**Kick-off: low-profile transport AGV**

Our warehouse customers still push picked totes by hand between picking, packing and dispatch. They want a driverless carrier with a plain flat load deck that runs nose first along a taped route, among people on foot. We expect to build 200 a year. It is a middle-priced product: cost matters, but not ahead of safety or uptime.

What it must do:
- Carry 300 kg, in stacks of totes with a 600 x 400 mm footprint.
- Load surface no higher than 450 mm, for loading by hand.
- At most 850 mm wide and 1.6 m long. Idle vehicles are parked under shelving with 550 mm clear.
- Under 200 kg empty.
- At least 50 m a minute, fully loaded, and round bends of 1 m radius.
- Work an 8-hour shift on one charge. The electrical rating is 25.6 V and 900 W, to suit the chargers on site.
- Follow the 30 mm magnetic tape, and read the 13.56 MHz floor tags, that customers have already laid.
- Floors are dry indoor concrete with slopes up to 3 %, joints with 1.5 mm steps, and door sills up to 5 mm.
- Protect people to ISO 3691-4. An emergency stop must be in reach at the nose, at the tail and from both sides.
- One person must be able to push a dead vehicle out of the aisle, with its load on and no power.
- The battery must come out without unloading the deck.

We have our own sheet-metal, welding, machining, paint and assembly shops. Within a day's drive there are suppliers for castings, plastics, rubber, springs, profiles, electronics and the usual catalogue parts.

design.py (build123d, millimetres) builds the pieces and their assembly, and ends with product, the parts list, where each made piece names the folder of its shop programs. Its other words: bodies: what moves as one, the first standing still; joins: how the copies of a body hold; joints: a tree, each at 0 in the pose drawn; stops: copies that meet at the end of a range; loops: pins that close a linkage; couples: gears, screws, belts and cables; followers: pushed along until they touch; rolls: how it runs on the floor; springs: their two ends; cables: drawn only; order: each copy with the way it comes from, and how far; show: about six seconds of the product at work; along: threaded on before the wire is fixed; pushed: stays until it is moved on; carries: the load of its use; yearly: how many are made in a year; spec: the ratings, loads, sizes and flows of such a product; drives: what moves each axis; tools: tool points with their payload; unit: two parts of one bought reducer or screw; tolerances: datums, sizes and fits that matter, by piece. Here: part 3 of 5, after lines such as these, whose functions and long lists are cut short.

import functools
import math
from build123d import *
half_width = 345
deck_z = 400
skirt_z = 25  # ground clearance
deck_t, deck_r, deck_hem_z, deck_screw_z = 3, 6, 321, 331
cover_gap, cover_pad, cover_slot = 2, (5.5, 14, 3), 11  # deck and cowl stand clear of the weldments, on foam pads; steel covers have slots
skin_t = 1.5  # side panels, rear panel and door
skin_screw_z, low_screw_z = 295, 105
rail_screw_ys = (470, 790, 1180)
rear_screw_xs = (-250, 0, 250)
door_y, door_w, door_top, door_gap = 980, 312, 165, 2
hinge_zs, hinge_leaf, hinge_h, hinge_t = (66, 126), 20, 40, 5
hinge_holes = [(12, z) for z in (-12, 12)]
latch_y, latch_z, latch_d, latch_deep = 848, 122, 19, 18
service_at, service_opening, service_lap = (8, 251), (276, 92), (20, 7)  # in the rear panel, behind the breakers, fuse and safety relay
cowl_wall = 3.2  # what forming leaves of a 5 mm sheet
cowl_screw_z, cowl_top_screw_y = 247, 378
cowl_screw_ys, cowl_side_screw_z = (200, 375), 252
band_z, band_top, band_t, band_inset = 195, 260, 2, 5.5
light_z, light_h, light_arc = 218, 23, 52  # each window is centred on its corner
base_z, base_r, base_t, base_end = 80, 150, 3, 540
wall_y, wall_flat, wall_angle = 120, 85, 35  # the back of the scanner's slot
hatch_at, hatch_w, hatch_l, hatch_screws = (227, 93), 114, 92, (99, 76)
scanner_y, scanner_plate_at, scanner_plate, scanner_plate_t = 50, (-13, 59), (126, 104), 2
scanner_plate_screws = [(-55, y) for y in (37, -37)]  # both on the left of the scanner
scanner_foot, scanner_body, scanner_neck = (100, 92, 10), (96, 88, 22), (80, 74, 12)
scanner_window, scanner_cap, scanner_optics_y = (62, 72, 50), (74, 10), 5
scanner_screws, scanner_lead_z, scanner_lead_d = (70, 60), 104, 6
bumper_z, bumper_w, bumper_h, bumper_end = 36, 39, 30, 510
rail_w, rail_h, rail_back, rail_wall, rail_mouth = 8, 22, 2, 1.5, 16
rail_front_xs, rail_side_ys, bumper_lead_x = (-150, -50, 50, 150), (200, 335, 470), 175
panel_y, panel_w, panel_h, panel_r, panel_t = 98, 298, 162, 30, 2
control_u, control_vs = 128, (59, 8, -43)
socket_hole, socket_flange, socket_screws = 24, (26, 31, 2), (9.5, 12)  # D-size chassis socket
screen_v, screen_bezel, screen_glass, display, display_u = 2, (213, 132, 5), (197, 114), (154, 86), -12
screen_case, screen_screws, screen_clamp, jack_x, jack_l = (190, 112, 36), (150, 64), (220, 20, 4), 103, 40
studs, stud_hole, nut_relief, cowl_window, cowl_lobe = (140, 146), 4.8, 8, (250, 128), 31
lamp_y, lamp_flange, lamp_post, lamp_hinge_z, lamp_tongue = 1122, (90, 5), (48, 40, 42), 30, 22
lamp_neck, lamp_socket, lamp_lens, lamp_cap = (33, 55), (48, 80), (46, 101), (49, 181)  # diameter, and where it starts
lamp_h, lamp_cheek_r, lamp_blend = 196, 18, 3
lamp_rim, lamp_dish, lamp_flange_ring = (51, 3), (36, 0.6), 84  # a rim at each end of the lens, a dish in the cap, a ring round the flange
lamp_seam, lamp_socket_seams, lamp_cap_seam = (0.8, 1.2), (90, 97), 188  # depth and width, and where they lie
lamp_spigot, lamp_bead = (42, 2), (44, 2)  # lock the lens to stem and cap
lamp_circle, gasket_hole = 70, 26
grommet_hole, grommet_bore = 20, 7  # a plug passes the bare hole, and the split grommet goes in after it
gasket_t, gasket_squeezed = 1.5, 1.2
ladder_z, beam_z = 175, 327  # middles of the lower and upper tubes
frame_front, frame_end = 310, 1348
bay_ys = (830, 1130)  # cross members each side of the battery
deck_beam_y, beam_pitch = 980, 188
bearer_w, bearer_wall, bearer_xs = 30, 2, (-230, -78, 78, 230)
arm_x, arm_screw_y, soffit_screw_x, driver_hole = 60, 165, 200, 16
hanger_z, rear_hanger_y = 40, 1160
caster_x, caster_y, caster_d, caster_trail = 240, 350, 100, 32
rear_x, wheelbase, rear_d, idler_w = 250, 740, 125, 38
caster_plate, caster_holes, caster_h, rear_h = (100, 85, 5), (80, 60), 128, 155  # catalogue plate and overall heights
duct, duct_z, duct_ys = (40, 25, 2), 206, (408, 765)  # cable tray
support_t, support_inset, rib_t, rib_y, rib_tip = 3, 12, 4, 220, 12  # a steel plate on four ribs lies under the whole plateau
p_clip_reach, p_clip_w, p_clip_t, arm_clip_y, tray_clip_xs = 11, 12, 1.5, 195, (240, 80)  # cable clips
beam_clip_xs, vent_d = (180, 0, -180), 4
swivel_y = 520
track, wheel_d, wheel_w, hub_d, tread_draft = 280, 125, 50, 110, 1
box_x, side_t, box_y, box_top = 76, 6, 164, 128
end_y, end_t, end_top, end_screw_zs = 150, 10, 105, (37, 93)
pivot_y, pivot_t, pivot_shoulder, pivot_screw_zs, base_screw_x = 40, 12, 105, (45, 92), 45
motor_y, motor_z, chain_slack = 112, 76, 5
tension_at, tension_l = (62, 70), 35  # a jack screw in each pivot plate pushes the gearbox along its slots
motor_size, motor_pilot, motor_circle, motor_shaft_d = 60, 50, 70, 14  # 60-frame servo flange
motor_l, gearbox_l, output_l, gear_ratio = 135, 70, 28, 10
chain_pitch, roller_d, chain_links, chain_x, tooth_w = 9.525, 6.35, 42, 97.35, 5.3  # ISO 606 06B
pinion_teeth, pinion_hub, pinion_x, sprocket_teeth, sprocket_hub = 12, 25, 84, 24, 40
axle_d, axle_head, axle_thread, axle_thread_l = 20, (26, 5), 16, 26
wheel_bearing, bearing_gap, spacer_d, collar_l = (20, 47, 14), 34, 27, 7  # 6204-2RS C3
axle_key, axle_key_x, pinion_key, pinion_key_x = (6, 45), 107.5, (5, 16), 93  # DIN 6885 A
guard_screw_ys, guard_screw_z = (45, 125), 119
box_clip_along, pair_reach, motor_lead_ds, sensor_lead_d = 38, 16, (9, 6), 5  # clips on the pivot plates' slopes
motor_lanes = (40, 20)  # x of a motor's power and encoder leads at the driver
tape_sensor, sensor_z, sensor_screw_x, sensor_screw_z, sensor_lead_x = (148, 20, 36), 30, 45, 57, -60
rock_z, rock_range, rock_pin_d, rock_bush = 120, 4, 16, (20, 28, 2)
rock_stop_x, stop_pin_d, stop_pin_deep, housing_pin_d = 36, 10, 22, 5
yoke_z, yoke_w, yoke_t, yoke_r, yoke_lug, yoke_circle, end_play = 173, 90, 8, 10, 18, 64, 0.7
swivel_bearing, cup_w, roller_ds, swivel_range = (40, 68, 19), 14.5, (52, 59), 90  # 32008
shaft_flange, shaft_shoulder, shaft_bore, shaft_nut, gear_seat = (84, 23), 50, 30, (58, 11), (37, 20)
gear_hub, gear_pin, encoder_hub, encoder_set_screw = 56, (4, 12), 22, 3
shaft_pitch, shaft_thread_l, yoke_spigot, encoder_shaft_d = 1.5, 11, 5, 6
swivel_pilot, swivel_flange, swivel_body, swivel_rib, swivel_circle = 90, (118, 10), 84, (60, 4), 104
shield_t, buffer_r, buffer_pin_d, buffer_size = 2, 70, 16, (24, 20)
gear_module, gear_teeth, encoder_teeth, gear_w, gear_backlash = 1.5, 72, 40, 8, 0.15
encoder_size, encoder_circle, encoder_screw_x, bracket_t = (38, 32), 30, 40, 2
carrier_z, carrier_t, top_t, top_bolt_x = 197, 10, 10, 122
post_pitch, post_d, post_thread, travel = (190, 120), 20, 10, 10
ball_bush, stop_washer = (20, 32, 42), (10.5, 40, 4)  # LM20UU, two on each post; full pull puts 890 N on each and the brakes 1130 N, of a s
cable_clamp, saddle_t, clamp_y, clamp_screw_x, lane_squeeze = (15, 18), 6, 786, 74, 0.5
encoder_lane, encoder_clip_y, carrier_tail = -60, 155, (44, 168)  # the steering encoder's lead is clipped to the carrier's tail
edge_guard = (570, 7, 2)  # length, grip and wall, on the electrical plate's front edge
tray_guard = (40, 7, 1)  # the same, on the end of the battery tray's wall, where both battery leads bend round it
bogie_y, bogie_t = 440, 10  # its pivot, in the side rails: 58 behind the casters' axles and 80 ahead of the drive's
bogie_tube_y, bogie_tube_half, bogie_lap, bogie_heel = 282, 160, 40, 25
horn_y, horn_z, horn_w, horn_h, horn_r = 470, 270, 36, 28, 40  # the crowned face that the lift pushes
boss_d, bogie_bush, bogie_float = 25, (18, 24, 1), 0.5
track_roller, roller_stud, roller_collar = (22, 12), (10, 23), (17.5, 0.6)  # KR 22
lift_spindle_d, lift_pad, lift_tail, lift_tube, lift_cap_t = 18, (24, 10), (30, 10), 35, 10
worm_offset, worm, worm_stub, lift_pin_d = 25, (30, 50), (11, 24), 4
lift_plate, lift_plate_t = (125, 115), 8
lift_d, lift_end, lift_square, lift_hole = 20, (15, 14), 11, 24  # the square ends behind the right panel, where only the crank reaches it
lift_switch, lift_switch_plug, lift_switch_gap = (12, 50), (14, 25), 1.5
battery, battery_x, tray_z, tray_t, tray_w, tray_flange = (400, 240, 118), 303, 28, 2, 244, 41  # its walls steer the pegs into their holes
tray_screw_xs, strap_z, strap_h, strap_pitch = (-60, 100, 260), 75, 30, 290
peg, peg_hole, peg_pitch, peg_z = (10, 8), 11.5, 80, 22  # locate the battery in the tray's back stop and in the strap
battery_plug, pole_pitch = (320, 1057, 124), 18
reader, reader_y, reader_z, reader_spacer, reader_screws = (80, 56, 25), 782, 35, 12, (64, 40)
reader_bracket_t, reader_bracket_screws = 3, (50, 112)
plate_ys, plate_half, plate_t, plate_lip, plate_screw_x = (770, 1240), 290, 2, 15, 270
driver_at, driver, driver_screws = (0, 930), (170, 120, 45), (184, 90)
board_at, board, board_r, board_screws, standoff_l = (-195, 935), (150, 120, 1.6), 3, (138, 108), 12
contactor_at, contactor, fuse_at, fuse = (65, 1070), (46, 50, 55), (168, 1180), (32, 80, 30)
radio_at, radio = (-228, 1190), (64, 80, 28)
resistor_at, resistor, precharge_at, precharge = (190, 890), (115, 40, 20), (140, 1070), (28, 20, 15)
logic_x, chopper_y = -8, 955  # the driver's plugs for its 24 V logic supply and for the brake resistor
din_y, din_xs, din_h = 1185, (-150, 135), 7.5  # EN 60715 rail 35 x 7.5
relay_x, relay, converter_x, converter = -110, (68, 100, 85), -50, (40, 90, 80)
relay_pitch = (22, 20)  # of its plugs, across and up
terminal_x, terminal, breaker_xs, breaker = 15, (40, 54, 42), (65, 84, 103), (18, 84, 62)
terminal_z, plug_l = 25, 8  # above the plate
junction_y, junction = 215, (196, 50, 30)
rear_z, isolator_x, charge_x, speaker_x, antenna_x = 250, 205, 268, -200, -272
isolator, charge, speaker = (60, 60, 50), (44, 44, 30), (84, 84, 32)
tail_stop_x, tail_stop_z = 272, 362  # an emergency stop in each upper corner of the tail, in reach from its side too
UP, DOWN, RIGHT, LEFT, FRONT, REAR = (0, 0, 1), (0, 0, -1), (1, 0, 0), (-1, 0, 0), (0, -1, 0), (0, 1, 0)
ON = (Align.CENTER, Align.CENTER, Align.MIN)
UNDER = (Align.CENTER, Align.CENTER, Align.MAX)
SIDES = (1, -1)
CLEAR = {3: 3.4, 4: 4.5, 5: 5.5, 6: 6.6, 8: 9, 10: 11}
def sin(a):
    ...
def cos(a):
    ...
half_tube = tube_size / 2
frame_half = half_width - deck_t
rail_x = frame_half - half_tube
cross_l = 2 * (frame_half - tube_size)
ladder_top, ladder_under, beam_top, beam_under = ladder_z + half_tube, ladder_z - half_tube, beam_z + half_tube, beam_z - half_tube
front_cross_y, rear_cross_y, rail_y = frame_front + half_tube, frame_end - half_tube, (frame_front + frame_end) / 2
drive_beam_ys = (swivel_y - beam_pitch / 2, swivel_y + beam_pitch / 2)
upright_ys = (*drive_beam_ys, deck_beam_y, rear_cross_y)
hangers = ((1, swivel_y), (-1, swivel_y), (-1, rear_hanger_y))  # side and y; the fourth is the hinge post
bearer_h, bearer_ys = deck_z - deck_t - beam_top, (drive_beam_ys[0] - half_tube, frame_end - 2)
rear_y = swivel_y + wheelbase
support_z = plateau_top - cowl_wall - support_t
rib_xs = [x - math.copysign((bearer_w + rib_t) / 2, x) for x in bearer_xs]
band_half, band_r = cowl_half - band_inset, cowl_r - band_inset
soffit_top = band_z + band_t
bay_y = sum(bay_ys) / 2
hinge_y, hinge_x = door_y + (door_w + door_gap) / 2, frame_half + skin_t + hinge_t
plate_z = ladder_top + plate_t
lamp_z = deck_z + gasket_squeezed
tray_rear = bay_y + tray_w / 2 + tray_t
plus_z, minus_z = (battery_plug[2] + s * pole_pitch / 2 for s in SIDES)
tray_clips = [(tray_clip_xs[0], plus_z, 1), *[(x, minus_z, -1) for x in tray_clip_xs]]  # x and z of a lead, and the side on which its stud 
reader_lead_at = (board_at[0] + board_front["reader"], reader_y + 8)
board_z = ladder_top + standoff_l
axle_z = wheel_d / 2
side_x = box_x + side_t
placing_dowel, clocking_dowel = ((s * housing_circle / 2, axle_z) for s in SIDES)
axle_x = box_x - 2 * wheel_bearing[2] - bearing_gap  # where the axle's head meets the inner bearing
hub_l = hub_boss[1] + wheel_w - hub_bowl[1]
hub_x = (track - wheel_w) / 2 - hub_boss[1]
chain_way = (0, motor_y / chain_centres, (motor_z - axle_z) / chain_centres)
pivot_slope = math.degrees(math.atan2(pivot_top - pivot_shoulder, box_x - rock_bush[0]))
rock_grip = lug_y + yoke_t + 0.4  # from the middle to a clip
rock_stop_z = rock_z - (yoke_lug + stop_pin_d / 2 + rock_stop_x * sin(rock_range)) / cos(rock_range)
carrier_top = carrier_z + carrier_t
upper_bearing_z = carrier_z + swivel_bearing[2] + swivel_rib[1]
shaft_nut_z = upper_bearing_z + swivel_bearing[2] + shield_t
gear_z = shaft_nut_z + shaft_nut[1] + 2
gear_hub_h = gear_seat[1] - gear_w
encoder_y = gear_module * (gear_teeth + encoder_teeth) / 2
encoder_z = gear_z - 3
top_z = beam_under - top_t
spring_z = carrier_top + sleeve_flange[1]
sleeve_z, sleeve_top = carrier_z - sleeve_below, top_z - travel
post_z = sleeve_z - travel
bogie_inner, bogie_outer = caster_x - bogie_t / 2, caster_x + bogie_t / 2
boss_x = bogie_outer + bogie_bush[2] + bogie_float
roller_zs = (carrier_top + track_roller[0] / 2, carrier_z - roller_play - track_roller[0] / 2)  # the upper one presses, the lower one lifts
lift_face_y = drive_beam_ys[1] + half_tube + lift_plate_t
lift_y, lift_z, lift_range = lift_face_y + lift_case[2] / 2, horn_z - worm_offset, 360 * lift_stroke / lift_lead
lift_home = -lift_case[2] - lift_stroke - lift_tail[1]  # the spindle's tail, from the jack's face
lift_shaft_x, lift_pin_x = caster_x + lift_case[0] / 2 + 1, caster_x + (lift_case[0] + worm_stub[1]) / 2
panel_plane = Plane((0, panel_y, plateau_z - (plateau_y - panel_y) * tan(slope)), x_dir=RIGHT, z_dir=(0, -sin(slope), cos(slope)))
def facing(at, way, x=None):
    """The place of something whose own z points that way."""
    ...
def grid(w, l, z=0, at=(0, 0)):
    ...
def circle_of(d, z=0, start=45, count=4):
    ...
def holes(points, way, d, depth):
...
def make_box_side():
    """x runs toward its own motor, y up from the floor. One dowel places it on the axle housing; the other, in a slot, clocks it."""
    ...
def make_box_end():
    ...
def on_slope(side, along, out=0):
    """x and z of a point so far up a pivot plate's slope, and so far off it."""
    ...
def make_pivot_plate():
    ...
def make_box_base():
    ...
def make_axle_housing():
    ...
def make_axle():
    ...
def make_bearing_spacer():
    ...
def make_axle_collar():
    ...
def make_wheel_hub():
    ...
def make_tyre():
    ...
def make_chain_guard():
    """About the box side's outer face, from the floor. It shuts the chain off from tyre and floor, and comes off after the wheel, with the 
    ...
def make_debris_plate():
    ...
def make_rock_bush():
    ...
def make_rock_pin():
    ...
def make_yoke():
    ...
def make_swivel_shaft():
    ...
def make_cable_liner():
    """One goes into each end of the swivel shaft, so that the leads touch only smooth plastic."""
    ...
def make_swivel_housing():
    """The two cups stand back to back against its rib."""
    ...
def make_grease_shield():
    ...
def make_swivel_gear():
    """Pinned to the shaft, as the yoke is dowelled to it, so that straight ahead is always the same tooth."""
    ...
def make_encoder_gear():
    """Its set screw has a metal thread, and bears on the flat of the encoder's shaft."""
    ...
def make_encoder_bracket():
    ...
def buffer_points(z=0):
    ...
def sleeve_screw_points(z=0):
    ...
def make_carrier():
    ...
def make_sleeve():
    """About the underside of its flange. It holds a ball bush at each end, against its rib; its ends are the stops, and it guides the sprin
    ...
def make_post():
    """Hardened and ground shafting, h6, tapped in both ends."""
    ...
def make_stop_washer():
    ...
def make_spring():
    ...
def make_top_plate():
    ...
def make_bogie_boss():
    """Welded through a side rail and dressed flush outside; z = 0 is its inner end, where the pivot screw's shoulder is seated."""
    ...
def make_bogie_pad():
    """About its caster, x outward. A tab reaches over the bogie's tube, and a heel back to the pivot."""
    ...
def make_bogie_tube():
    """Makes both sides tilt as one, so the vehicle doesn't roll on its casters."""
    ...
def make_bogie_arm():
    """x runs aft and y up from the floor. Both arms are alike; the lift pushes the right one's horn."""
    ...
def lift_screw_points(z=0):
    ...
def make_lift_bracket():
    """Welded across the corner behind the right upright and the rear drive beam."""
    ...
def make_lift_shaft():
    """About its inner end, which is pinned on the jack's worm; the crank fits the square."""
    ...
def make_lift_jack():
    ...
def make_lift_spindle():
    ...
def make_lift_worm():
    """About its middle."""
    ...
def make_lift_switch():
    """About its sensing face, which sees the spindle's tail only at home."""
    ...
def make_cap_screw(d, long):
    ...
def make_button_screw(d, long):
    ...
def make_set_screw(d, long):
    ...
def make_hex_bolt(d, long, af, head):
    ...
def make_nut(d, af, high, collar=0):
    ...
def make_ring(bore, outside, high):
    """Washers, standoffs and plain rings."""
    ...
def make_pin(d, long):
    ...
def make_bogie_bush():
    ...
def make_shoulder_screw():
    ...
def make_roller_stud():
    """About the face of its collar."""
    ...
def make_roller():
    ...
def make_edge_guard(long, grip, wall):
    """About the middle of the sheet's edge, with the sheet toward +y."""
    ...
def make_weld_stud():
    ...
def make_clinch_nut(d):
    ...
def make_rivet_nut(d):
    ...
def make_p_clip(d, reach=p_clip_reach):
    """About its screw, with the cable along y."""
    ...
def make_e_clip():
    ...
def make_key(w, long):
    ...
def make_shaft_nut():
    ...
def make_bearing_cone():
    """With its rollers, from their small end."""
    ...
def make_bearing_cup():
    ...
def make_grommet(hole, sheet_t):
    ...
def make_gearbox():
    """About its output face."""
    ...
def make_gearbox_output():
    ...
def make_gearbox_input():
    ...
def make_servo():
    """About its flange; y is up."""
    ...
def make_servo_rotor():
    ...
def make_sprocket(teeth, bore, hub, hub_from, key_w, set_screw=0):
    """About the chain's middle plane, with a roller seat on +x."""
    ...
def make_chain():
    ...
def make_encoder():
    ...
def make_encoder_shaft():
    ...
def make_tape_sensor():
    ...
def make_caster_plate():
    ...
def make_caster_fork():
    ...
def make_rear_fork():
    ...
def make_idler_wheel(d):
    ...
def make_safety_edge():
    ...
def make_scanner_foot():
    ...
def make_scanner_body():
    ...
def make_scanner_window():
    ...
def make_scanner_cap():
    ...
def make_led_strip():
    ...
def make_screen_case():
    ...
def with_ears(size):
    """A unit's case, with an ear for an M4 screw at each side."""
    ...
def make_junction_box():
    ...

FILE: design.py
# ---------------------------------------------------------------- signal lamp, about the underside of its flange
def make_lamp_foot():
    floor = lamp_hinge_z - lamp_tongue / 2
    with BuildPart() as foot:
        block(lamp_post, r=10)
        with BuildSketch(Plane.YZ) as cheek:
            Rectangle(*lamp_post[1:], align=(Align.CENTER, Align.MIN))
            fillet(cheek.vertices().group_by(Axis.Y)[-1], lamp_cheek_r)
        extrude(amount=lamp_post[0], both=True, mode=Mode.INTERSECT)
        rounds(0, lamp_flange)
        fillet(foot.edges().filter_by_position(Axis.Z, lamp_flange[1], lamp_flange[1]).filter_by(lambda e: e.length < lamp_post[0]), lamp_blend)
        fillet(rims(foot, lamp_flange), 2)
        grooves(lamp_flange_ring, 2, 1, [lamp_flange[1]])
        block((lamp_tongue, lamp_post[1], lamp_post[2]), (0, (lamp_tongue - lamp_post[1]) / 2, floor), mode=Mode.SUBTRACT)
        holes([(0, -lamp_post[1] / 2, floor + 2)], FRONT, lamp_tongue - 4, lamp_post[1] / 2)
        rounds(0, (gasket_hole, 2), (10, floor - 2), mode=Mode.SUBTRACT)
        holes([(lamp_post[0] / 2, 0, lamp_hinge_z)], RIGHT, 5.2, lamp_post[0])
        holes([(lamp_post[0] / 2, 0, lamp_hinge_z)], RIGHT, 9.5, 6)
        holes(circle_of(lamp_circle), DOWN, CLEAR[4], lamp_flange[1])
    return foot.part


def make_lamp_stem():
    with BuildPart() as stem:
        block((lamp_tongue, lamp_tongue, lamp_neck[1] - lamp_hinge_z), (0, 0, lamp_hinge_z))
        with Locations(facing((0, 0, lamp_hinge_z), RIGHT)):
            Cylinder(lamp_tongue / 2 - 0.3, lamp_tongue)
        rounds(lamp_neck[1], (lamp_neck[0], lamp_socket[1] - lamp_neck[1]), (lamp_socket[0], lamp_lens[1] - lamp_socket[1]))
        rounds(lamp_lens[1], lamp_spigot, lamp_bead, (16, 58))  # the column of LEDs
        chamfer(rims(stem, lamp_socket), 3)
        chamfer(rims(stem, lamp_neck), 0.8)
        grooves(lamp_socket[0], *lamp_seam, lamp_socket_seams)
        rounds(lamp_lens[1] - lamp_rim[1], lamp_rim)
        holes([(lamp_tongue / 2, 0, lamp_hinge_z)], RIGHT, 5.2, lamp_tongue)
    return stem.part


def make_lamp_lens():
    with BuildPart() as lens:
        rounds(lamp_lens[1], (lamp_lens[0], lamp_cap[1] - lamp_lens[1]))
        clear = lamp_cap[1] - lamp_lens[1] - 2 * (lamp_spigot[1] + lamp_bead[1])
        rounds(lamp_lens[1], lamp_spigot, lamp_bead, (lamp_spigot[0], clear), lamp_bead, lamp_spigot, mode=Mode.SUBTRACT)
    return lens.part


def make_lamp_cap():
    with BuildPart() as cap:
        rounds(lamp_cap[1] - lamp_spigot[1] - lamp_bead[1], lamp_bead, lamp_spigot, (lamp_cap[0], lamp_h - lamp_cap[1]))
        fillet(rims(cap, (lamp_cap[0], lamp_h)), 2.5)
        grooves(lamp_cap[0], *lamp_seam, [lamp_cap_seam])
        rounds(lamp_cap[1], lamp_rim)
        holes([(0, 0, lamp_h)], UP, *lamp_dish)
    return cap.part


# ---------------------------------------------------------------- door fittings, about the door's outer face
def make_hinge_leaf(side):
    """The fixed (1) or moving (-1) half; its knuckles lie along y."""
    third = hinge_h / 3
    with BuildPart() as leaf:
        block((hinge_leaf - 1, hinge_h, hinge_t), (side * (hinge_leaf + 1) / 2, 0, 0))
        with Locations(facing((0, 0, hinge_t), REAR)):
            Cylinder(hinge_t + 0.2, hinge_h, mode=Mode.SUBTRACT)
        for y in ((-third, third) if side > 0 else (0,)):
            with Locations(facing((0, y, hinge_t), REAR)):
                Cylinder(hinge_t - 0.2, third - 0.1)
            block((hinge_t + 1, third - 0.1, hinge_t), (side * (hinge_t + 3) / 2, y, 0))
        with Locations(facing((0, 0, hinge_t), REAR)):
            Cylinder(2 if side > 0 else 2.05, hinge_h - 1, mode=Mode.ADD if side > 0 else Mode.SUBTRACT)
        with Locations(*[(side * x, y, hinge_t) for x, y in hinge_holes]):
            CounterSinkHole(CLEAR[4] / 2, 4.48, hinge_t, 90)
    return leaf.part


def make_latch_body():
    with BuildPart() as body:
        rounds(-latch_deep, (latch_d, latch_deep), (27, 4))
        chamfer(rims(body, (27, 4)), 1.5)
        rounds(-latch_deep, (11.1, latch_deep), (16.2, 4), mode=Mode.SUBTRACT)
    return body.part


def make_latch_barrel():
    with BuildPart() as barrel:
        rounds(-latch_deep - 0.1, (11, latch_deep + 0.2), (16, 3.9))
        block((8, 7, 2.9), (0, 0, -latch_deep - 3))
        block((16, 2, 2), (0, 0, 2), mode=Mode.SUBTRACT)
        holes([(0, 0, -latch_deep - 3)], DOWN, 4, 10)
    return barrel.part


def make_latch_cam():
    reach, top = latch_y - (door_y - door_w / 2 - door_gap) + 8, -latch_deep - 0.1
    with BuildPart() as cam:
        block((reach + 8, 16, 3), ((8 - reach) / 2, 0, top - 3), 1)
        block((4, 14, -top - skin_t), (2 - reach, 0, top))
        chamfer(cam.edges().filter_by(Axis.X).group_by(Axis.Z)[-1], 4, 1.5, reference=cam.faces().sort_by(Axis.Z)[-1])  # lead-ins
        block((8.1, 7.1, 3), (0, 0, top - 3), mode=Mode.SUBTRACT)
    return cam.part


# ---------------------------------------------------------------- bought electrics
def make_battery():
    """About the middle of its lower edge at the door."""
    x, y, z = battery_plug[0] - battery_x, battery_plug[1] - bay_y, battery_plug[2] - tray_z - tray_t
    with BuildPart() as pack:
        block(battery, (-battery[0] / 2, 0, 0), 6)
        chamfer(pack.faces().sort_by(Axis.Z)[0].edges(), 3)
        for x_face, way, high in ((0, RIGHT, strap_z - tray_z), (-battery[0], LEFT, peg_z)):
            with Locations(*[facing((x_face, s * peg_pitch / 2, high - tray_t), way) for s in SIDES]):
                rounds(0, (peg[0], peg[1] / 2))
                with Locations((0, 0, peg[1] / 2)):
                    Cone(peg[0] / 2, peg[0] / 4, peg[1] / 2, align=ON)
        block((26, 90, 10), (13, 0, z - 5), 4)  # handle
        block((18, 74, 10), (9, 0, z - 5), mode=Mode.SUBTRACT)
        block((x + 11, 30, 2 * pole_pitch + 4), ((x + 11) / 2, y - 15, z - pole_pitch - 2))  # socket
        for s in SIDES:
            block((12, 16, 12), (x, y - 8, z + s * pole_pitch / 2 - 6), mode=Mode.SUBTRACT)
    return pack.part


def make_battery_plug():
    with BuildPart() as plug:
        block((12.04, 16, 12), (0, -8, -6))
        block((16, 26, 16), (0, 13, -8), 2)
    return plug.part


def make_reader():
    with BuildPart() as case:
        block(reader, r=6)
        holes(grid(*reader_screws), DOWN, CLEAR[4], reader[2])
        holes(grid(*reader_screws), DOWN, 8, 4)
        plugs([(-reader[0] / 2, 0, reader[2] / 2)], LEFT)
    return case.part


def make_driver():
    w, l, h = driver
    with BuildPart() as case:
        block(driver, r=3)
        block((w + 30, l, 3), r=4)
        with Locations((0, 0, h)), GridLocations(10, 0, 15, 1):
            Box(6, l, 12, mode=Mode.SUBTRACT)  # cooling ribs
        holes(grid(*driver_screws), DOWN, CLEAR[4], 3)
        plugs([(x, -l / 2, terminal_z) for lane in motor_lanes for x in (lane, -lane)], FRONT, (16, 14))
        plugs([(x, l / 2, terminal_z) for x in (contactor_at[0], terminal_x, logic_x, -30, -60)], REAR, (16, 14))
        plugs([(w / 2, chopper_y - driver_at[1], terminal_z)], RIGHT, (16, 14))
    return case.part


def make_contactor():
    with BuildPart() as case:
        with_ears(contactor)
        for s in SIDES:
            plugs([(0, s * contactor[1] / 2, terminal_z)], (0, s, 0), (14, 12))
        plugs([(0, 0, contactor[2])], UP)
    return case.part


def make_brake_resistor():
    with BuildPart() as case:
        with_ears(resistor)
        with Locations((0, 0, resistor[2])), GridLocations(0, 7, 1, 5):
            Box(resistor[0], 3, 4, mode=Mode.SUBTRACT)  # cooling ribs
        plugs([(0, resistor[1] / 2, resistor[2] / 2)], REAR)
    return case.part


def make_precharge_resistor():
    with BuildPart() as case:
        with_ears(precharge)
        for s in SIDES:
            plugs([(0, s * precharge[1] / 2, precharge[2] / 2)], (0, s, 0), (6, 6))
    return case.part


def make_fuse_holder():
    with BuildPart() as case:
        with_ears(fuse)
        for s in SIDES:
            plugs([(0, s * fuse[1] / 2, fuse[2] / 2)], (0, s, 0), (14, 12))
    return case.part


def make_radio():
    with BuildPart() as case:
        with_ears(radio)
        for s in SIDES:
            plugs([(0, s * radio[1] / 2, 15)], (0, s, 0))
    return case.part


def make_din_rail():
    with BuildPart() as rail:
        with BuildSketch(Plane.YZ.offset(din_xs[0])):
            add(strip(mirrored([(-17.5, din_h - 1), (-13.5, din_h - 1), (-13.5, 0)]), 1, 0.5))
        extrude(amount=din_xs[1] - din_xs[0])
        holes([(x, 0, 0) for x, _, _ in din_screw_points()], DOWN, CLEAR[4], 1)
    return rail.part


def on_din_rail(size):
    """A case on the rail, about the plate's face, with a springy hook over each flange."""
    block(size, (0, 0, din_h), 2)
    with BuildSketch(Plane.YZ, mode=Mode.PRIVATE) as hooks:
        Polygon((17.5, din_h), (17.5, din_h - 1), (16.9, din_h - 1), (17.9, 2), (19, 2), (19, din_h), align=None)
        mirror(about=Plane.YZ)
    extrude(hooks.sketch, amount=size[0] / 2 - 3, both=True)


def make_safety_relay():
    with BuildPart() as case:
        on_din_rail(relay)
        plugs([(column * relay_pitch[0], -relay[1] / 2, terminal_z + row * relay_pitch[1]) for column in (-1, 0, 1) for row in range(4)], FRONT, (18, 10))
        plugs([(column * relay_pitch[0], relay[1] / 2, k * terminal_z) for column, k in ((0, 1), (0, 2), (1, 3), (-1, 3))], REAR, (18, 10))
    return case.part


def make_converter():
    with BuildPart() as case:
        on_din_rail(converter)
        for s in SIDES:
            plugs([(0, s * converter[1] / 2, k * terminal_z) for k in (1, 2)], (0, s, 0), (18, 10))
        plugs([(0, -converter[1] / 2, 3 * terminal_z)], FRONT, (18, 10))
    return case.part


def make_terminal_block():
    with BuildPart() as case:
        on_din_rail(terminal)
        holes([(x, s * 16, din_h + terminal[2]) for x in (-12, 0, 12) for s in SIDES], UP, 7, 6)
    return case.part


def make_breaker():
    with BuildPart() as case:
        on_din_rail(breaker)
        for s in SIDES:
            block((breaker[0], 20, 20), (0, s * (breaker[1] / 2 - 10), din_h + breaker[2] - 20), mode=Mode.SUBTRACT)
        block((10, 8, 10), (0, 6, din_h + breaker[2]), 2)  # toggle
        block((5, 12, 2), (0, breaker[1] / 2 - 6, terminal_z - 1), mode=Mode.SUBTRACT)
    return case.part


def make_busbar():
    pitch = breaker_xs[1] - breaker_xs[0]
    with BuildPart() as bar:
        block((3 * pitch, 12, 12), (0, 6, -6))
        for k in (-1, 0, 1):
            block((5, 11, 2), (k * pitch, -5.5, -1))
    return bar.part


def behind_panel(size):
    """A case screwed to the rear panel's inside; z points out of the vehicle."""
    block(size, (0, 0, -size[2]), 4)
    holes(rear_unit_screws(size), UP, 4, 9)


def make_isolator():
    with BuildPart() as case:
        behind_panel(isolator)
        rounds(0, (40, 8))
        block((38, 10, 16), (0, 0, 8), 4)
        plugs([(s * 15, 0, -isolator[2]) for s in SIDES], DOWN, (14, 12))
    return case.part


def make_charge_socket():
    with BuildPart() as case:
        behind_panel(charge)
        rounds(0, (29, 12))
        holes([(s * 6, 0, 12) for s in SIDES], UP, 6, 14)
        holes([(s * 3, -8, 12) for s in SIDES], UP, 3, 14)  # the pilot contacts, which the charger's plug bridges
    return case.part


def make_charge_cap():
    with BuildPart() as cap:
        rounds(5, (33, 10))
        fillet(rims(cap, (33, 15)), 2)
        block((10, 24, 2), (0, 12, 11), 3)
        rounds(5, (29, 7), mode=Mode.SUBTRACT)
    return cap.part


def make_speaker():
    with BuildPart() as case:
        behind_panel(speaker)
        Cone(12, 33, 12, align=UNDER, mode=Mode.SUBTRACT)
    return case.part


def make_antenna():
    with BuildPart() as puck:
        rounds(-14, (12, 14), (46, 15))
        fillet(rims(puck, (46, 15)), 6)
    return puck.part


# ---------------------------------------------------------------- places
def seats(points, way, within=(Location(),), x=None):
    return [place * facing(p, way, x) for place in within for p in points]


def placed(piece, places):
    return [place * piece for place in places]


def lifted(places, by):
    return [place * Pos(0, 0, by) for place in places]


def behind_sheet(screws, grip):
    """The clinch nuts of screws that pass through so much."""
    return [place * facing((0, 0, -grip), DOWN) for place in screws]


def across(y, z):
    return Pos(0, y, z)


def side_seats(points, x):
    """On both sides of the vehicle, at (y, z), pointing outward."""
    return [facing((s * x, y, z), (s, 0, 0)) for s in SIDES for y, z in points]


def box_seats(points, out=0):
    """On the outer face of both box sides."""
    return seats([(side_x + out, y, z) for y, z in points], RIGHT, halves)


def on_axles(x):
    return seats([(x, 0, axle_z)], RIGHT, halves, chain_way)


def on_motors(x, turn=REAR):
    return seats([(x, motor_y, motor_z)], RIGHT, halves, turn)


def on_pivot_slope(half, side):
    """The seat of a clip's screw, with x down the slope."""
    x, z = on_slope(side, box_clip_along)
    return half * facing((x, pivot_y + pivot_t / 2, z), (side * sin(pivot_slope), 0, cos(pivot_slope)), (side * cos(pivot_slope), 0, -sin(pivot_slope)))


def on_lift(x):
    return facing((x, lift_y, lift_z), RIGHT, UP)


unit = Pos(0, swivel_y, 0)
halves = [unit, unit * Rot(0, 0, 180)]  # the right wheel's half of the drive box, then the left one's
panel = panel_plane.location
screen = panel * Pos(0, screen_v, panel_t)
lamp = Pos(0, lamp_y, lamp_z)
scanner = Pos(0, scanner_y, base_z + scanner_plate_t)
scanner_optics = scanner * Pos(0, scanner_optics_y, scanner_foot[2] + scanner_body[2] + scanner_neck[2])
right_wall = facing((frame_half, 0, 0), RIGHT, REAR)
latch = right_wall * Pos(latch_y, latch_z, skin_t)
encoder = unit * Pos(0, encoder_y, encoder_z)
swivel_gear = unit * Pos(0, 0, gear_z)
encoder_gear = unit * Pos(0, encoder_y, gear_z)
encoder_turn = Rot(0, 0, 180 / encoder_teeth)
sensor_y = -end_y - end_t - skin_t
casters = [Pos(s * caster_x, caster_y, caster_h) for s in SIDES]
rear_wheels = [Pos(s * rear_x, rear_y, rear_h) for s in SIDES]
lift = facing((caster_x, lift_face_y, horn_z), FRONT, RIGHT)
lift_sensor = lift * facing((0, 0, lift_home - lift_switch_gap), DOWN)
hinges = [right_wall * Pos(hinge_y, z, skin_t) for z in hinge_zs]
sockets = [panel * Pos(control_u, v, panel_t) for v in control_vs[::2]]
controls = [panel * Pos(p) for p in control_points(panel_t)]
tail_stops = seats([(s * tail_stop_x, frame_end + skin_t, tail_stop_z) for s in SIDES], REAR, x=RIGHT)
posts = [unit * Pos(p) for p in grid(*post_pitch)]
behind = {name: facing((x, frame_end, rear_z), REAR, RIGHT) for name, x in dict(isolator=isolator_x, charge=charge_x, speaker=speaker_x, antenna=antenna_x).items()}

caster_screws, rear_fork_screws = (seats(grid(*caster_holes, -caster_plate[2]), DOWN, pair) for pair in (casters, rear_wheels))
tray_screws = seats([(x, y, ladder_under - tray_t) for x in tray_screw_xs for y in bay_ys], DOWN)
strap_screws = seats([(battery_x + base_t, bay_y + s * strap_pitch / 2, strap_z) for s in SIDES], RIGHT)
reader_screw_seats = seats(grid(*reader_screws, reader_z + 4, (0, reader_y)), DOWN)
reader_bracket_seats = seats([(s * reader_bracket_screws[0] / 2, bay_y - tray_w / 2 - tray_t - reader_bracket_t, reader_bracket_screws[1]) for s in SIDES], FRONT)
battery_clips = [facing((x, tray_rear, z + s * p_clip_reach), REAR, (0, 0, -s)) for x, z, s in tray_clips]
beam_clips = seats([(x, y - half_tube, beam_z) for y, xs in ((deck_beam_y, beam_clip_xs[:2]), (rear_cross_y, beam_clip_xs)) for x in xs], FRONT, x=DOWN)  # of lift switch and tail stops
lead_clips = [facing((0, deck_beam_y + half_tube, beam_z), REAR, UP), facing((arm_x, arm_clip_y, ladder_under), DOWN, LEFT), *beam_clips]  # first those of lamp and safety edge
scanner_clip = facing((-arm_x, arm_clip_y, ladder_under), DOWN, RIGHT)
encoder_clip = unit * facing((p_clip_reach, encoder_clip_y, carrier_top), UP, LEFT)
crank_clips = [facing((frame_half, y, z), LEFT, way) for (y, z), way in zip(crank_clip_points(), (UP, FRONT))]
tray_nuts = behind_sheet(strap_screws, base_t + tray_t)
tray_studs = lifted(battery_clips, -tray_t) + lifted(reader_bracket_seats, -reader_bracket_t - tray_t)  # flush inside, where the battery slides
stud_nuts = lifted(battery_clips, p_clip_t) + reader_bracket_seats
box_screws = box_seats(housing_points(45) + pivot_screw_points())
box_end_screws = box_seats(end_screw_points())
housing_dowels = box_seats([placing_dowel, clocking_dowel], -16)
gearbox_washers = box_seats(gearbox_screw_points())
tension_screws = seats([(tension_at[0], motor_y - motor_size / 2 - 4, tension_at[1])], REAR, halves)
tension_nuts = seats([(tension_at[0], pivot_y + pivot_t, tension_at[1])], REAR, halves)
box_clips = [*[on_pivot_slope(half, -1) for half in halves], on_pivot_slope(halves[1], 1)]  # of each motor's two leads, and of the tape sensor's
servo_screws = seats(circle_of(motor_circle, -7), DOWN, on_motors(box_x - gearbox_l))
guard_screws = box_seats([(y, guard_screw_z) for y in guard_screw_ys], skin_t)
box_base_screws = seats(grid(2 * base_screw_x, 2 * pivot_y + pivot_t, skirt_z - bracket_t), DOWN, [unit])
sensor_screws = seats([(s * sensor_screw_x, sensor_y - tape_sensor[1], sensor_screw_z) for s in SIDES], FRONT, [unit])
pinion_set_screws = seats([(0, motor_shaft_d / 2 + 6, 4)], REAR, on_motors(pinion_x, chain_way))
axle_keys = seats([(axle_d / 2 - axle_key[0] / 2 - 0.5, 0, 0)], RIGHT, on_axles(axle_key_x), UP)
pinion_keys = seats([(motor_shaft_d / 2 - pinion_key[0] / 2 - 0.5, 0, 0)], RIGHT, on_motors(pinion_key_x, chain_way), UP)
wheel_bearings = [place for pair in zip(on_axles(axle_x), on_axles(box_x - wheel_bearing[2])) for place in pair]
rock_bushes = seats([(0, pivot_y + pivot_t, rock_z)], REAR, halves)
rock_stops = seats([(s * rock_stop_x, pivot_y, rock_stop_z) for s in SIDES], REAR, halves)
rock_clips = seats([(0, rock_grip, rock_z)], REAR, halves, DOWN)
yoke_screws = seats(circle_of(yoke_circle, yoke_z - yoke_t), DOWN, [unit])
swivel_screws = seats(circle_of(swivel_circle, carrier_top + swivel_flange[1]), UP, [unit])
swivel_bearings = [unit * facing((0, 0, carrier_z + swivel_bearing[2]), DOWN), unit * Pos(0, 0, upper_bearing_z)]
buffers = seats(buffer_points(carrier_z), DOWN, [unit])
encoder_screws = seats(circle_of(encoder_circle, bracket_t, 90, 2), UP, [encoder])
encoder_bracket_screws = seats([(s * encoder_screw_x, encoder_y, carrier_top + bracket_t) for s in SIDES], UP, [unit])
liners = [unit * facing((0, 0, yoke_z - yoke_spigot), DOWN), unit * Pos(0, 0, gear_z + gear_seat[1])]
ball_bushes = [bush for post in posts for bush in (post * facing((0, 0, sleeve_z + ball_bush[2]), DOWN), post * Pos(0, 0, sleeve_top - ball_bush[2]))]
sleeve_screws = seats(sleeve_screw_points(carrier_z), DOWN, [unit])
stop_screws = seats([(0, 0, post_z - stop_washer[2])], DOWN, posts)
bogie_bushes = side_seats([(bogie_y, ladder_z)], bogie_outer)
bogie_screws = behind_sheet(bogie_bushes, bogie_t + bogie_float)
roller_washers = [place for z in roller_zs for place in side_seats([(swivel_y, z)], bogie_outer)]
rollers = behind_sheet(roller_washers, bogie_t)
lift_bracket_screws = seats(lift_screw_points(lift_plate_t), UP, [lift])
top_washers = seats(grid(2 * top_bolt_x, beam_pitch, beam_top), UP, [unit])
cable_clamp_screws = seats(clamp_screw_points(plate_z + saddle_t + cable_clamp[1]), UP)
plate_screws = seats([(s * plate_screw_x, y, plate_z) for s in SIDES for y in bay_ys], UP)
unit_screws = seats(unit_screw_points(plate_z + 3), UP)
din_screws = seats(din_screw_points(plate_z + 1), UP)
standoffs = seats(grid(*board_screws, ladder_top, board_at), UP)
bumper_screws = seats([(x, -rail_back, bumper_z) for x in rail_front_xs], FRONT) + side_seats([(y, bumper_z) for y in rail_side_ys], half_width + rail_back)
hatch_screw_seats = seats(grid(*hatch_screws, base_z, hatch_at), UP)
scanner_plate_seats = seats(scanner_plate_screws, UP, [Pos(*scanner_plate_at, base_z + scanner_plate_t)])
scanner_screw_seats = seats(grid(*scanner_screws, base_z, (0, scanner_y)), DOWN)
soffit_screws = seats(soffit_screw_points(soffit_top), UP)
junction_screws = seats(ear_points(junction, (0, junction_y), soffit_top + 3), UP)
panel_studs = seats(grid(*studs), DOWN, [panel])
panel_washers = lifted(panel_studs, cowl_wall)
control_nuts = seats(control_points(), DOWN, [panel], REAR)
socket_screw_seats = seats(socket_screw_points(panel_t + socket_flange[2]), UP, [panel])
screen_screw_seats = seats(grid(*screen_screws, -screen_case[2] - screen_clamp[2]), DOWN, [screen])
jack_screws = seats(grid(2 * jack_x, screen_screws[1], -panel_t - jack_l), DOWN, [screen])
cowl_screws = [facing(at, way) for at, way in cowl_screw_seats(0.1)]
band_seats = [facing((0, band_inset, cowl_screw_z), FRONT), *side_seats([(y, cowl_side_screw_z) for y in cowl_screw_ys], band_half)]
deck_seats = side_seats([(y, deck_screw_z) for y in upright_ys], frame_half)
deck_screws = lifted(deck_seats, cover_gap + deck_t)
side_screws = [*side_seats([(y, skin_screw_z) for y in upright_ys], frame_half + skin_t), *side_seats([(y, ladder_z) for y in rail_screw_ys], frame_half + skin_t),
               *[facing((s * (frame_half + skin_t), y, low_screw_z), (s, 0, 0)) for s, y in hangers]]
rear_screws = seats([(x, frame_end + skin_t, z) for x in rear_screw_xs for z in (ladder_z, beam_z)], REAR)
rear_unit_seats = [place for name, size in dict(isolator=isolator, charge=charge, speaker=speaker).items() for place in seats(rear_unit_screws(size, z=skin_t), UP, [behind[name]])]
lid_screws = seats([(x, frame_end + 2 * skin_t, z) for x, z in lid_screw_points(service_at)], REAR)
hinge_screws, door_screws = (seats([(hinge_x, y, z) for y, z in hinge_points(side)], RIGHT) for side in SIDES)
lamp_screws = seats(circle_of(lamp_circle, lamp_flange[1]), UP, [lamp])
frame_nuts = [*deck_seats, *lifted(side_screws + rear_screws, -skin_t), *lifted(soffit_screws, -band_t), *lifted(plate_screws, -plate_t), *lead_clips, scanner_clip]
sheet_nuts = {
    "Base plate": behind_sheet(scanner_plate_seats, scanner_plate_t + base_t),
    "Hatch frame": behind_sheet(hatch_screw_seats, 2 * base_t),
    "Base skirt": behind_sheet(bumper_screws, rail_back + base_t),
    "Soffit": behind_sheet(junction_screws, 3 + band_t),
    "Band": behind_sheet(band_seats, band_t),
    "Cowl support": behind_sheet(cowl_screws[:1], cowl_wall + support_t),
    "Reader bracket": behind_sheet(reader_screw_seats, reader[2] - 4 + reader_spacer + reader_bracket_t),
    "Electrical plate": behind_sheet(unit_screws, 3 + plate_t) + behind_sheet(din_screws, 1 + plate_t) + behind_sheet(cable_clamp_screws, cable_clamp[1] + saddle_t + plate_t),
    "Rear panel": behind_sheet(lid_screws, 2 * skin_t),
    "Battery door": behind_sheet(door_screws, hinge_t + skin_t),
    "Deck": behind_sheet(lamp_screws, lamp_flange[1] + gasket_squeezed + deck_t),
}

if __name__ == "__main__":
    assembly = Compound(children=[
        *placed(make_side_rail(), [facing((s * rail_x, rail_y, ladder_z), (0, 0, s), REAR) for s in SIDES]),  # Side rail
        across(front_cross_y, ladder_z) * make_front_cross_member(),  # Front cross member-1
        *placed(make_bay_cross_member(), [across(y, ladder_z) for y in bay_ys]),  # Bay cross member
        across(rear_cross_y, ladder_z) * make_rear_cross_member(),  # Rear cross member-1
        *placed(make_drive_beam(), [across(y, beam_z) for y in drive_beam_ys]),  # Drive beam
        *placed(make_deck_beam(), [across(y, beam_z) for y in upright_ys[2:]]),  # Deck beam
        *placed(make_upright(), [facing((s * rail_x, y, ladder_top), (s, 0, 0), UP) for s in SIDES for y in upright_ys]),  # Upright
        *placed(make_hanger(), [facing((s * rail_x, y, hanger_z), (s, 0, 0), UP) for s, y in hangers]),  # Hanger
        facing((rail_x, rear_hanger_y, hanger_z), RIGHT, UP) * make_hinge_post(),  # Hinge post-1
        *placed(make_nose_arm(), [facing((s * arm_x, wall_y + base_t, ladder_z), UP, REAR) for s in SIDES]),  # Nose arm
        *placed(make_deck_bearer(), [facing((x, bearer_ys[0], beam_top + bearer_h / 2), UP, REAR) for x in bearer_xs]),  # Deck bearer

        *placed(make_crush_tube(), top_washers),  # Crush tube
        *placed(make_wheel_pad(), [place * Rot(0, 0, turn) for place, turn in zip(rear_wheels, (180, 0))]),  # Wheel pad
        *placed(make_bogie_boss(), behind_sheet(side_seats([(bogie_y, ladder_z)], boss_x), 0)),  # Bogie boss
        lift * make_lift_bracket(),  # Lift bracket-1
        *placed(make_cowl_rib(), seats([(x - rib_t / 2, 0, 0) for x in rib_xs], RIGHT, x=REAR)),  # Cowl rib
        Pos(0, 0, support_z) * make_cowl_support(),  # Cowl support-1
        Pos(-cross_l / 2, duct_ys[0], duct_z) * make_cable_tray(),  # Cable tray-1
        Pos(0, 0, base_z - base_t) * make_base_plate(),  # Base plate-1
        Pos(0, 0, skirt_z) * make_base_skirt(),  # Base skirt-1
        Pos(0, 0, base_z) * make_slot_wall(),  # Slot wall-1
        Pos(*hatch_at, base_z - 2 * base_t) * make_hatch_frame(),  # Hatch frame-1
        *placed(make_rivet_nut(5), frame_nuts),  # Frame nut
        *placed(make_rivet_nut(6), lifted(tray_screws, -tray_t)),  # Bay nut
        *placed(make_rivet_nut(4), lifted(hinge_screws, -hinge_t - skin_t)),  # Hinge nut
        *placed(make_clinch_nut(4), sum(sheet_nuts.values(), [])),  # Sheet nut
        *placed(make_p_clip(4), lead_clips),  # Lead clip
        scanner_clip * make_p_clip(scanner_lead_d),  # Scanner lead clip-1
        *placed(make_button_screw(5, 16), lifted([*lead_clips, scanner_clip], p_clip_t)),  # Lead clip screw

        across(bogie_tube_y, caster_h - half_tube) * make_bogie_tube(),  # Bogie tube-1
        *placed(make_bogie_pad(), [casters[0], casters[1] * facing((0, 0, bogie_t), DOWN, LEFT)]),  # Bogie pad
        *placed(make_bogie_arm(), seats([(bogie_inner, 0, 0), (-bogie_outer, 0, 0)], RIGHT, x=REAR)),  # Bogie arm
        *placed(make_bogie_bush(), bogie_bushes),  # Bogie bush
        *placed(make_shoulder_screw(), bogie_screws),  # Bogie screw
        *placed(make_roller_stud(), rollers),  # Roller stud
        *placed(make_roller(), rollers),  # Roller
        *placed(make_ring(10.5, 20, 2), roller_washers),  # Roller washer
        *placed(make_nut(roller_stud[0], 16, 5), lifted(roller_washers, 2)),  # Roller nut
        *placed(make_caster_plate(), casters),  # Caster plate
        *placed(make_caster_fork(), casters),  # Caster fork
        *placed(make_idler_wheel(caster_d), seats([(0, caster_trail, caster_d / 2 - caster_h)], RIGHT, casters)),  # Caster wheel
        *placed(make_rear_fork(), rear_wheels),  # Rear fork
        *placed(make_idler_wheel(rear_d), seats([(0, 0, rear_d / 2 - rear_h)], RIGHT, rear_wheels)),  # Rear wheel
        *placed(make_cap_screw(8, 16), caster_screws),  # Caster screw
        *placed(make_cap_screw(8, 16), rear_fork_screws),  # Rear fork screw

        unit * facing((0, 0, axle_z), RIGHT, REAR) * make_axle_housing(),  # Axle housing-1
        *placed(make_pin(housing_pin_d, 16), housing_dowels),  # Housing dowel
        *placed(make_box_side(), seats([(box_x, 0, 0)], RIGHT, halves, REAR)),  # Box side
        *placed(make_box_end(), seats([(0, end_y + end_t, 0)], FRONT, halves, RIGHT)),  # Box end
        *placed(make_pivot_plate(), seats([(0, pivot_y + pivot_t, 0)], FRONT, halves, RIGHT)),  # Pivot plate
        unit * Pos(0, 0, skirt_z - bracket_t) * make_box_base(),  # Box base-1
        *placed(make_cap_screw(6, 16), box_screws),  # Box screw
        *placed(make_cap_screw(5, 16), box_end_screws),  # Box end screw
        *placed(make_button_screw(5, 10), box_base_screws),  # Box base screw
        *placed(make_axle(), on_axles(axle_x)),  # Axle
        *placed(make_ring(wheel_bearing[0], 28.6, wheel_bearing[2]), wheel_bearings),  # Wheel bearing inner
        *placed(make_ring(29.2, *wheel_bearing[1:]), wheel_bearings),  # Wheel bearing outer
        *placed(make_bearing_spacer(), on_axles(axle_x + wheel_bearing[2])),  # Bearing spacer
        *placed(make_axle_collar(), on_axles(box_x)),  # Axle collar
        *placed(make_key(*axle_key), axle_keys),  # Axle key
        *placed(make_sprocket(sprocket_teeth, axle_d, sprocket_hub, box_x + collar_l, axle_key[0]), on_axles(chain_x)),  # Sprocket
        *placed(make_wheel_hub(), on_axles(hub_x)),  # Wheel hub
        *placed(make_tyre(), on_axles(track / 2)),  # Tyre
        *placed(make_ring(17, 30, 3), on_axles(hub_x + hub_l)),  # Axle washer
        *placed(make_nut(axle_thread, 24, 14.8, 4.8), on_axles(hub_x + hub_l + 3)),  # Axle nut
        *placed(make_gearbox(), on_motors(box_x)),  # Gearbox
        *placed(make_gearbox_output(), on_motors(box_x, chain_way)),  # Gearbox output
        *placed(make_gearbox_input(), on_motors(box_x)),  # Gearbox input
        *placed(make_servo(), on_motors(box_x - gearbox_l)),  # Servo
        *placed(make_servo_rotor(), on_motors(box_x - gearbox_l)),  # Servo rotor
        *placed(make_cap_screw(5, 16), servo_screws),  # Servo screw
        *placed(make_ring(5.3, 10, 1), gearbox_washers),  # Gearbox washer
        *placed(make_hex_bolt(5, 16, 8, 3.5), lifted(gearbox_washers, 1)),  # Gearbox screw
        *placed(make_hex_bolt(6, tension_l, 10, 4), tension_screws),  # Tension screw
        *placed(make_nut(6, 10, 3), tension_nuts),  # Tension nut
        *placed(make_key(*pinion_key), pinion_keys),  # Pinion key
        *placed(make_sprocket(pinion_teeth, motor_shaft_d, pinion_hub, pinion_x, pinion_key[0], 4), on_motors(chain_x, chain_way)),  # Pinion
        *placed(make_set_screw(4, 6), pinion_set_screws),  # Pinion set screw
        *placed(make_chain(), on_axles(chain_x)),  # Chain
        *placed(make_chain_guard(), [half * Pos(side_x, 0, 0) for half in halves]),  # Chain guard
        *placed(make_button_screw(4, 8), guard_screws),  # Guard screw
        unit * Pos(0, sensor_y + skin_t, sensor_z - 2 * skin_t) * make_debris_plate(),  # Debris plate-1
        unit * Pos(0, sensor_y - tape_sensor[1] / 2, sensor_z) * make_tape_sensor(),  # Tape sensor-1
        *placed(make_cap_screw(4, 30), sensor_screws),  # Sensor screw
        *placed(make_p_clip(sum(motor_lead_ds), pair_reach), box_clips[:2]),  # Motor lead clip
        *placed(make_p_clip(sensor_lead_d), [box_clips[2], encoder_clip]),  # Sensor lead clip
        *placed(make_button_screw(5, 10), lifted([*box_clips, encoder_clip], p_clip_t)),  # Box clip screw
        *placed(make_rock_bush(), rock_bushes),  # Rock bush
        *placed(make_pin(stop_pin_d, 24), rock_stops),  # Rock stop
        unit * facing((0, 0, rock_z), REAR) * make_rock_pin(),  # Rock pin-1
        *placed(make_e_clip(), rock_clips),  # Rock clip
        unit * Pos(0, 0, yoke_z) * make_yoke(),  # Yoke-1
        *placed(make_cap_screw(8, 20), yoke_screws),  # Yoke screw
        unit * Pos(yoke_circle / 2, 0, yoke_z - yoke_t) * make_pin(housing_pin_d, 16),  # Yoke dowel-1
        unit * Pos(0, 0, yoke_z) * make_swivel_shaft(),  # Swivel shaft-1
        *placed(make_cable_liner(), liners),  # Cable liner
        unit * facing((0, stop_pin_deep - shaft_flange[0] / 2, yoke_z + shaft_flange[1] / 2), FRONT) * make_pin(stop_pin_d, 60),  # Swivel stop-1
        *placed(make_bearing_cone(), swivel_bearings),  # Swivel bearing cone
        *placed(make_bearing_cup(), swivel_bearings),  # Swivel bearing cup
        unit * Pos(0, 0, shaft_nut_z) * make_shaft_nut(),  # Shaft nut-1
        unit * Pos(0, 0, carrier_z) * make_swivel_housing(),  # Swivel housing-1
        unit * Pos(0, 0, shaft_nut_z - shield_t) * make_grease_shield(),  # Grease shield-1
        *placed(make_cap_screw(6, 20), swivel_screws),  # Swivel screw
        swivel_gear * make_swivel_gear(),  # Swivel gear-1
        swivel_gear * facing((shaft_bore / 2 + 0.3, 0, gear_hub_h / 2), RIGHT) * make_ring(2.4, gear_pin[0] + 0.05, gear_pin[1]),  # Swivel gear pin-1
        encoder_gear * encoder_turn * make_encoder_gear(),  # Encoder gear-1
        encoder_gear * encoder_turn * facing((2.5 + 8, 0, gear_hub_h / 2), RIGHT) * make_set_screw(encoder_set_screw, 8),  # Encoder gear screw-1
        encoder * make_encoder(),  # Encoder-1
        encoder * encoder_turn * make_encoder_shaft(),  # Encoder shaft-1
        *placed(make_button_screw(3, 8), encoder_screws),  # Encoder screw
        unit * Pos(0, encoder_y, carrier_top) * make_encoder_bracket(),  # Encoder bracket-1
        *placed(make_cap_screw(4, 10), encoder_bracket_screws),  # Encoder bracket screw
        unit * Pos(0, 0, carrier_z) * make_carrier(),  # Carrier-1
        *placed(make_pin(buffer_pin_d, carrier_t + buffer_size[1]), lifted(buffers, -carrier_t)),  # Buffer pin
        *placed(make_ring(buffer_pin_d + 0.1, *buffer_size), buffers),  # Buffer
        *placed(make_sleeve(), lifted(posts, carrier_top)),  # Sleeve
        *placed(make_ring(ball_bush[0] + 0.04, *ball_bush[1:]), ball_bushes),  # Ball bush
        *placed(make_cap_screw(5, 20), sleeve_screws),  # Sleeve screw
        *placed(make_post(), lifted(posts, post_z)),  # Post
        *placed(make_spring(), lifted(posts, spring_z)),  # Spring
        *placed(make_stop_washer(), lifted(stop_screws, -stop_washer[2])),  # Stop washer
        *placed(make_button_screw(post_thread, 16), stop_screws),  # Stop screw
        *placed(make_ring(10.5, 20, 2), lifted(posts, beam_under)),  # Post washer
        *placed(make_cap_screw(post_thread, 25), lifted(posts, beam_under + 2)),  # Post screw
        unit * Pos(0, 0, top_z) * make_top_plate(),  # Top plate-1
        *placed(make_ring(10.5, 20, 2), top_washers),  # Top washer
        *placed(make_cap_screw(10, 55), lifted(top_washers, 2)),  # Top bolt
        lift * make_lift_jack(),  # Lift jack-1
        lift * make_lift_spindle(),  # Lift spindle-1
        on_lift(caster_x) * make_lift_worm(),  # Lift worm-1
        *placed(make_cap_screw(8, 20), lift_bracket_screws),  # Lift bracket screw
        on_lift(lift_shaft_x) * make_lift_shaft(),  # Lift shaft-1
        on_lift(lift_pin_x) * facing((-lift_d / 2, 0, 0), RIGHT) * make_ring(2.4, lift_pin_d + 0.05, lift_d),  # Lift pin-1
        lift_sensor * make_lift_switch(),  # Lift switch-1
        lift_sensor * Pos(0, 0, lift_cap_t - lift_switch_gap) * make_nut(lift_switch[0], 18, 6),  # Lift switch nut-1

        Pos(battery_x, bay_y, tray_z) * make_battery_tray(),  # Battery tray-1
        *placed(make_clinch_nut(5), tray_nuts),  # Tray nut
        *placed(make_button_screw(6, 16), tray_screws),  # Tray screw
        *placed(make_p_clip(7), battery_clips),  # Battery clip
        *placed(make_pin(5, 12), tray_studs),  # Tray stud
        *placed(make_nut(5, 8, 4.7, 1.5), stud_nuts),  # Stud nut
        Pos(battery_x, bay_y, tray_z + tray_t) * make_battery(),  # Battery-1
        Pos(*battery_plug[:2], plus_z) * make_battery_plug(),  # Plus plug-1
        Pos(*battery_plug[:2], minus_z) * make_battery_plug(),  # Minus plug-1
        facing((battery_x, bay_y, strap_z), RIGHT, REAR) * make_battery_strap(),  # Battery strap-1
        *placed(make_cap_screw(5, 10), strap_screws),  # Strap screw
        across(reader_y, reader_z) * make_reader(),  # Tag reader-1
        across(reader_y, reader_z + reader[2]) * make_reader_spacer(),  # Reader spacer-1
        across(reader_y, reader_z + reader[2] + reader_spacer) * make_reader_bracket(),  # Reader bracket-1
        *placed(make_cap_screw(4, 40), reader_screw_seats),  # Reader screw
        Pos(0, 0, ladder_top) * make_electrical_plate(),  # Electrical plate-1
        Pos(*reader_lead_at, plate_z) * make_grommet(grommet_hole, plate_t),  # Plate grommet-1
        *placed(make_button_screw(5, 16), plate_screws),  # Plate screw
        across(plate_ys[0], plate_z - plate_t / 2) * make_edge_guard(*edge_guard),  # Edge guard-1
        facing((battery_x - 10, tray_rear - tray_t / 2, battery_plug[2]), FRONT, UP) * make_edge_guard(*tray_guard),  # Tray guard-1
        across(clamp_y, plate_z) * make_cable_saddle(),  # Cable saddle-1
        across(clamp_y, plate_z + saddle_t) * make_cable_clamp(),  # Cable clamp-1
        *placed(make_cap_screw(4, 30), cable_clamp_screws),  # Cable clamp screw
        Pos(*resistor_at, plate_z) * make_brake_resistor(),  # Brake resistor-1
        Pos(*precharge_at, plate_z) * make_precharge_resistor(),  # Precharge resistor-1
        Pos(*driver_at, plate_z) * make_driver(),  # Motor driver-1
        Pos(*contactor_at, plate_z) * make_contactor(),  # Contactor-1
        Pos(*fuse_at, plate_z) * make_fuse_holder(),  # Main fuse-1
        Pos(*radio_at, plate_z) * make_radio(),  # Radio-1
        *placed(make_cap_screw(4, 8), unit_screws),  # Unit screw
        across(din_y, plate_z) * make_din_rail(),  # DIN rail-1
        *placed(make_button_screw(4, 6), din_screws),  # DIN screw
        Pos(relay_x, din_y, plate_z) * make_safety_relay(),  # Safety relay-1
        Pos(converter_x, din_y, plate_z) * make_converter(),  # Converter-1
        Pos(terminal_x, din_y, plate_z) * make_terminal_block(),  # Terminal block-1
        *placed(make_breaker(), [Pos(breaker_xs[0], din_y, plate_z)]),  # Drive breaker
        *placed(make_breaker(), [Pos(breaker_xs[1], din_y, plate_z)]),  # Control breaker
        *placed(make_breaker(), [Pos(breaker_xs[2], din_y, plate_z)]),  # Reader breaker
        Pos(breaker_xs[1], din_y + breaker[1] / 2, plate_z + terminal_z) * make_busbar(),  # Busbar-1
        *placed(make_ring(3, 4.2, standoff_l), standoffs),  # Standoff
        Pos(*board_at, board_z) * make_control_board(),  # Control board-1
        *placed(make_button_screw(3, 6), lifted(standoffs, standoff_l + board[2])),  # Board screw

        Pos(0, 0, bumper_z) * make_bumper_rail(),  # Bumper rail-1
        *placed(make_button_screw(4, 8), bumper_screws),  # Bumper screw
        Pos(0, 0, bumper_z) * make_safety_edge(),  # Safety edge-1
        Pos(*hatch_at, base_z - base_t) * make_hatch(),  # Hatch-1
        *placed(make_button_screw(4, 10), hatch_screw_seats),  # Hatch screw
        Pos(*scanner_plate_at, base_z) * make_scanner_plate(),  # Scanner plate-1
        *placed(make_button_screw(4, 8), scanner_plate_seats),  # Scanner plate screw
        scanner * make_scanner_foot(),  # Scanner foot-1
        scanner * make_scanner_body(),  # Scanner body-1
        scanner_optics * make_scanner_window(),  # Scanner window-1
        scanner_optics * Pos(0, 0, scanner_window[2]) * make_scanner_cap(),  # Scanner cap-1
        *placed(make_button_screw(4, 8), scanner_screw_seats),  # Scanner screw
        *placed(make_grommet(grommet_hole, base_t), [facing((0, wall_y, scanner_lead_z), FRONT), across(lamp_y, deck_z)]),  # Grommet
        Pos(0, 0, band_z) * make_soffit(),  # Soffit-1
        Pos(0, 0, band_z) * make_band(),  # Band-1
        *placed(make_light_carrier(), corners(soffit_top)),  # Light carrier
        *placed(make_led_strip(), corners(light_z)),  # Light strip
        *placed(make_lens(), corners(light_z)),  # Lens
        *placed(make_button_screw(5, 16), soffit_screws),  # Soffit screw
        across(junction_y, soffit_top) * make_junction_box(),  # Junction box-1
        *placed(make_cap_screw(4, 8), junction_screws),  # Junction screw
        make_cowl(),  # Cowl-1
        *placed(make_ring(*cover_pad), deck_seats + band_seats),  # Cover pad
        *placed(make_button_screw(4, 12), cowl_screws),  # Cowl screw
        panel * make_panel(),  # Panel-1
        *placed(make_weld_stud(), panel_studs),  # Panel stud
        *placed(make_ring(3.2, 7, 0.5), panel_washers),  # Panel washer
        *placed(make_nut(3, 5.5, 2.4, 1.6), lifted(panel_washers, 0.5)),  # Panel nut
        screen * make_screen_case(),  # Touchscreen case-1
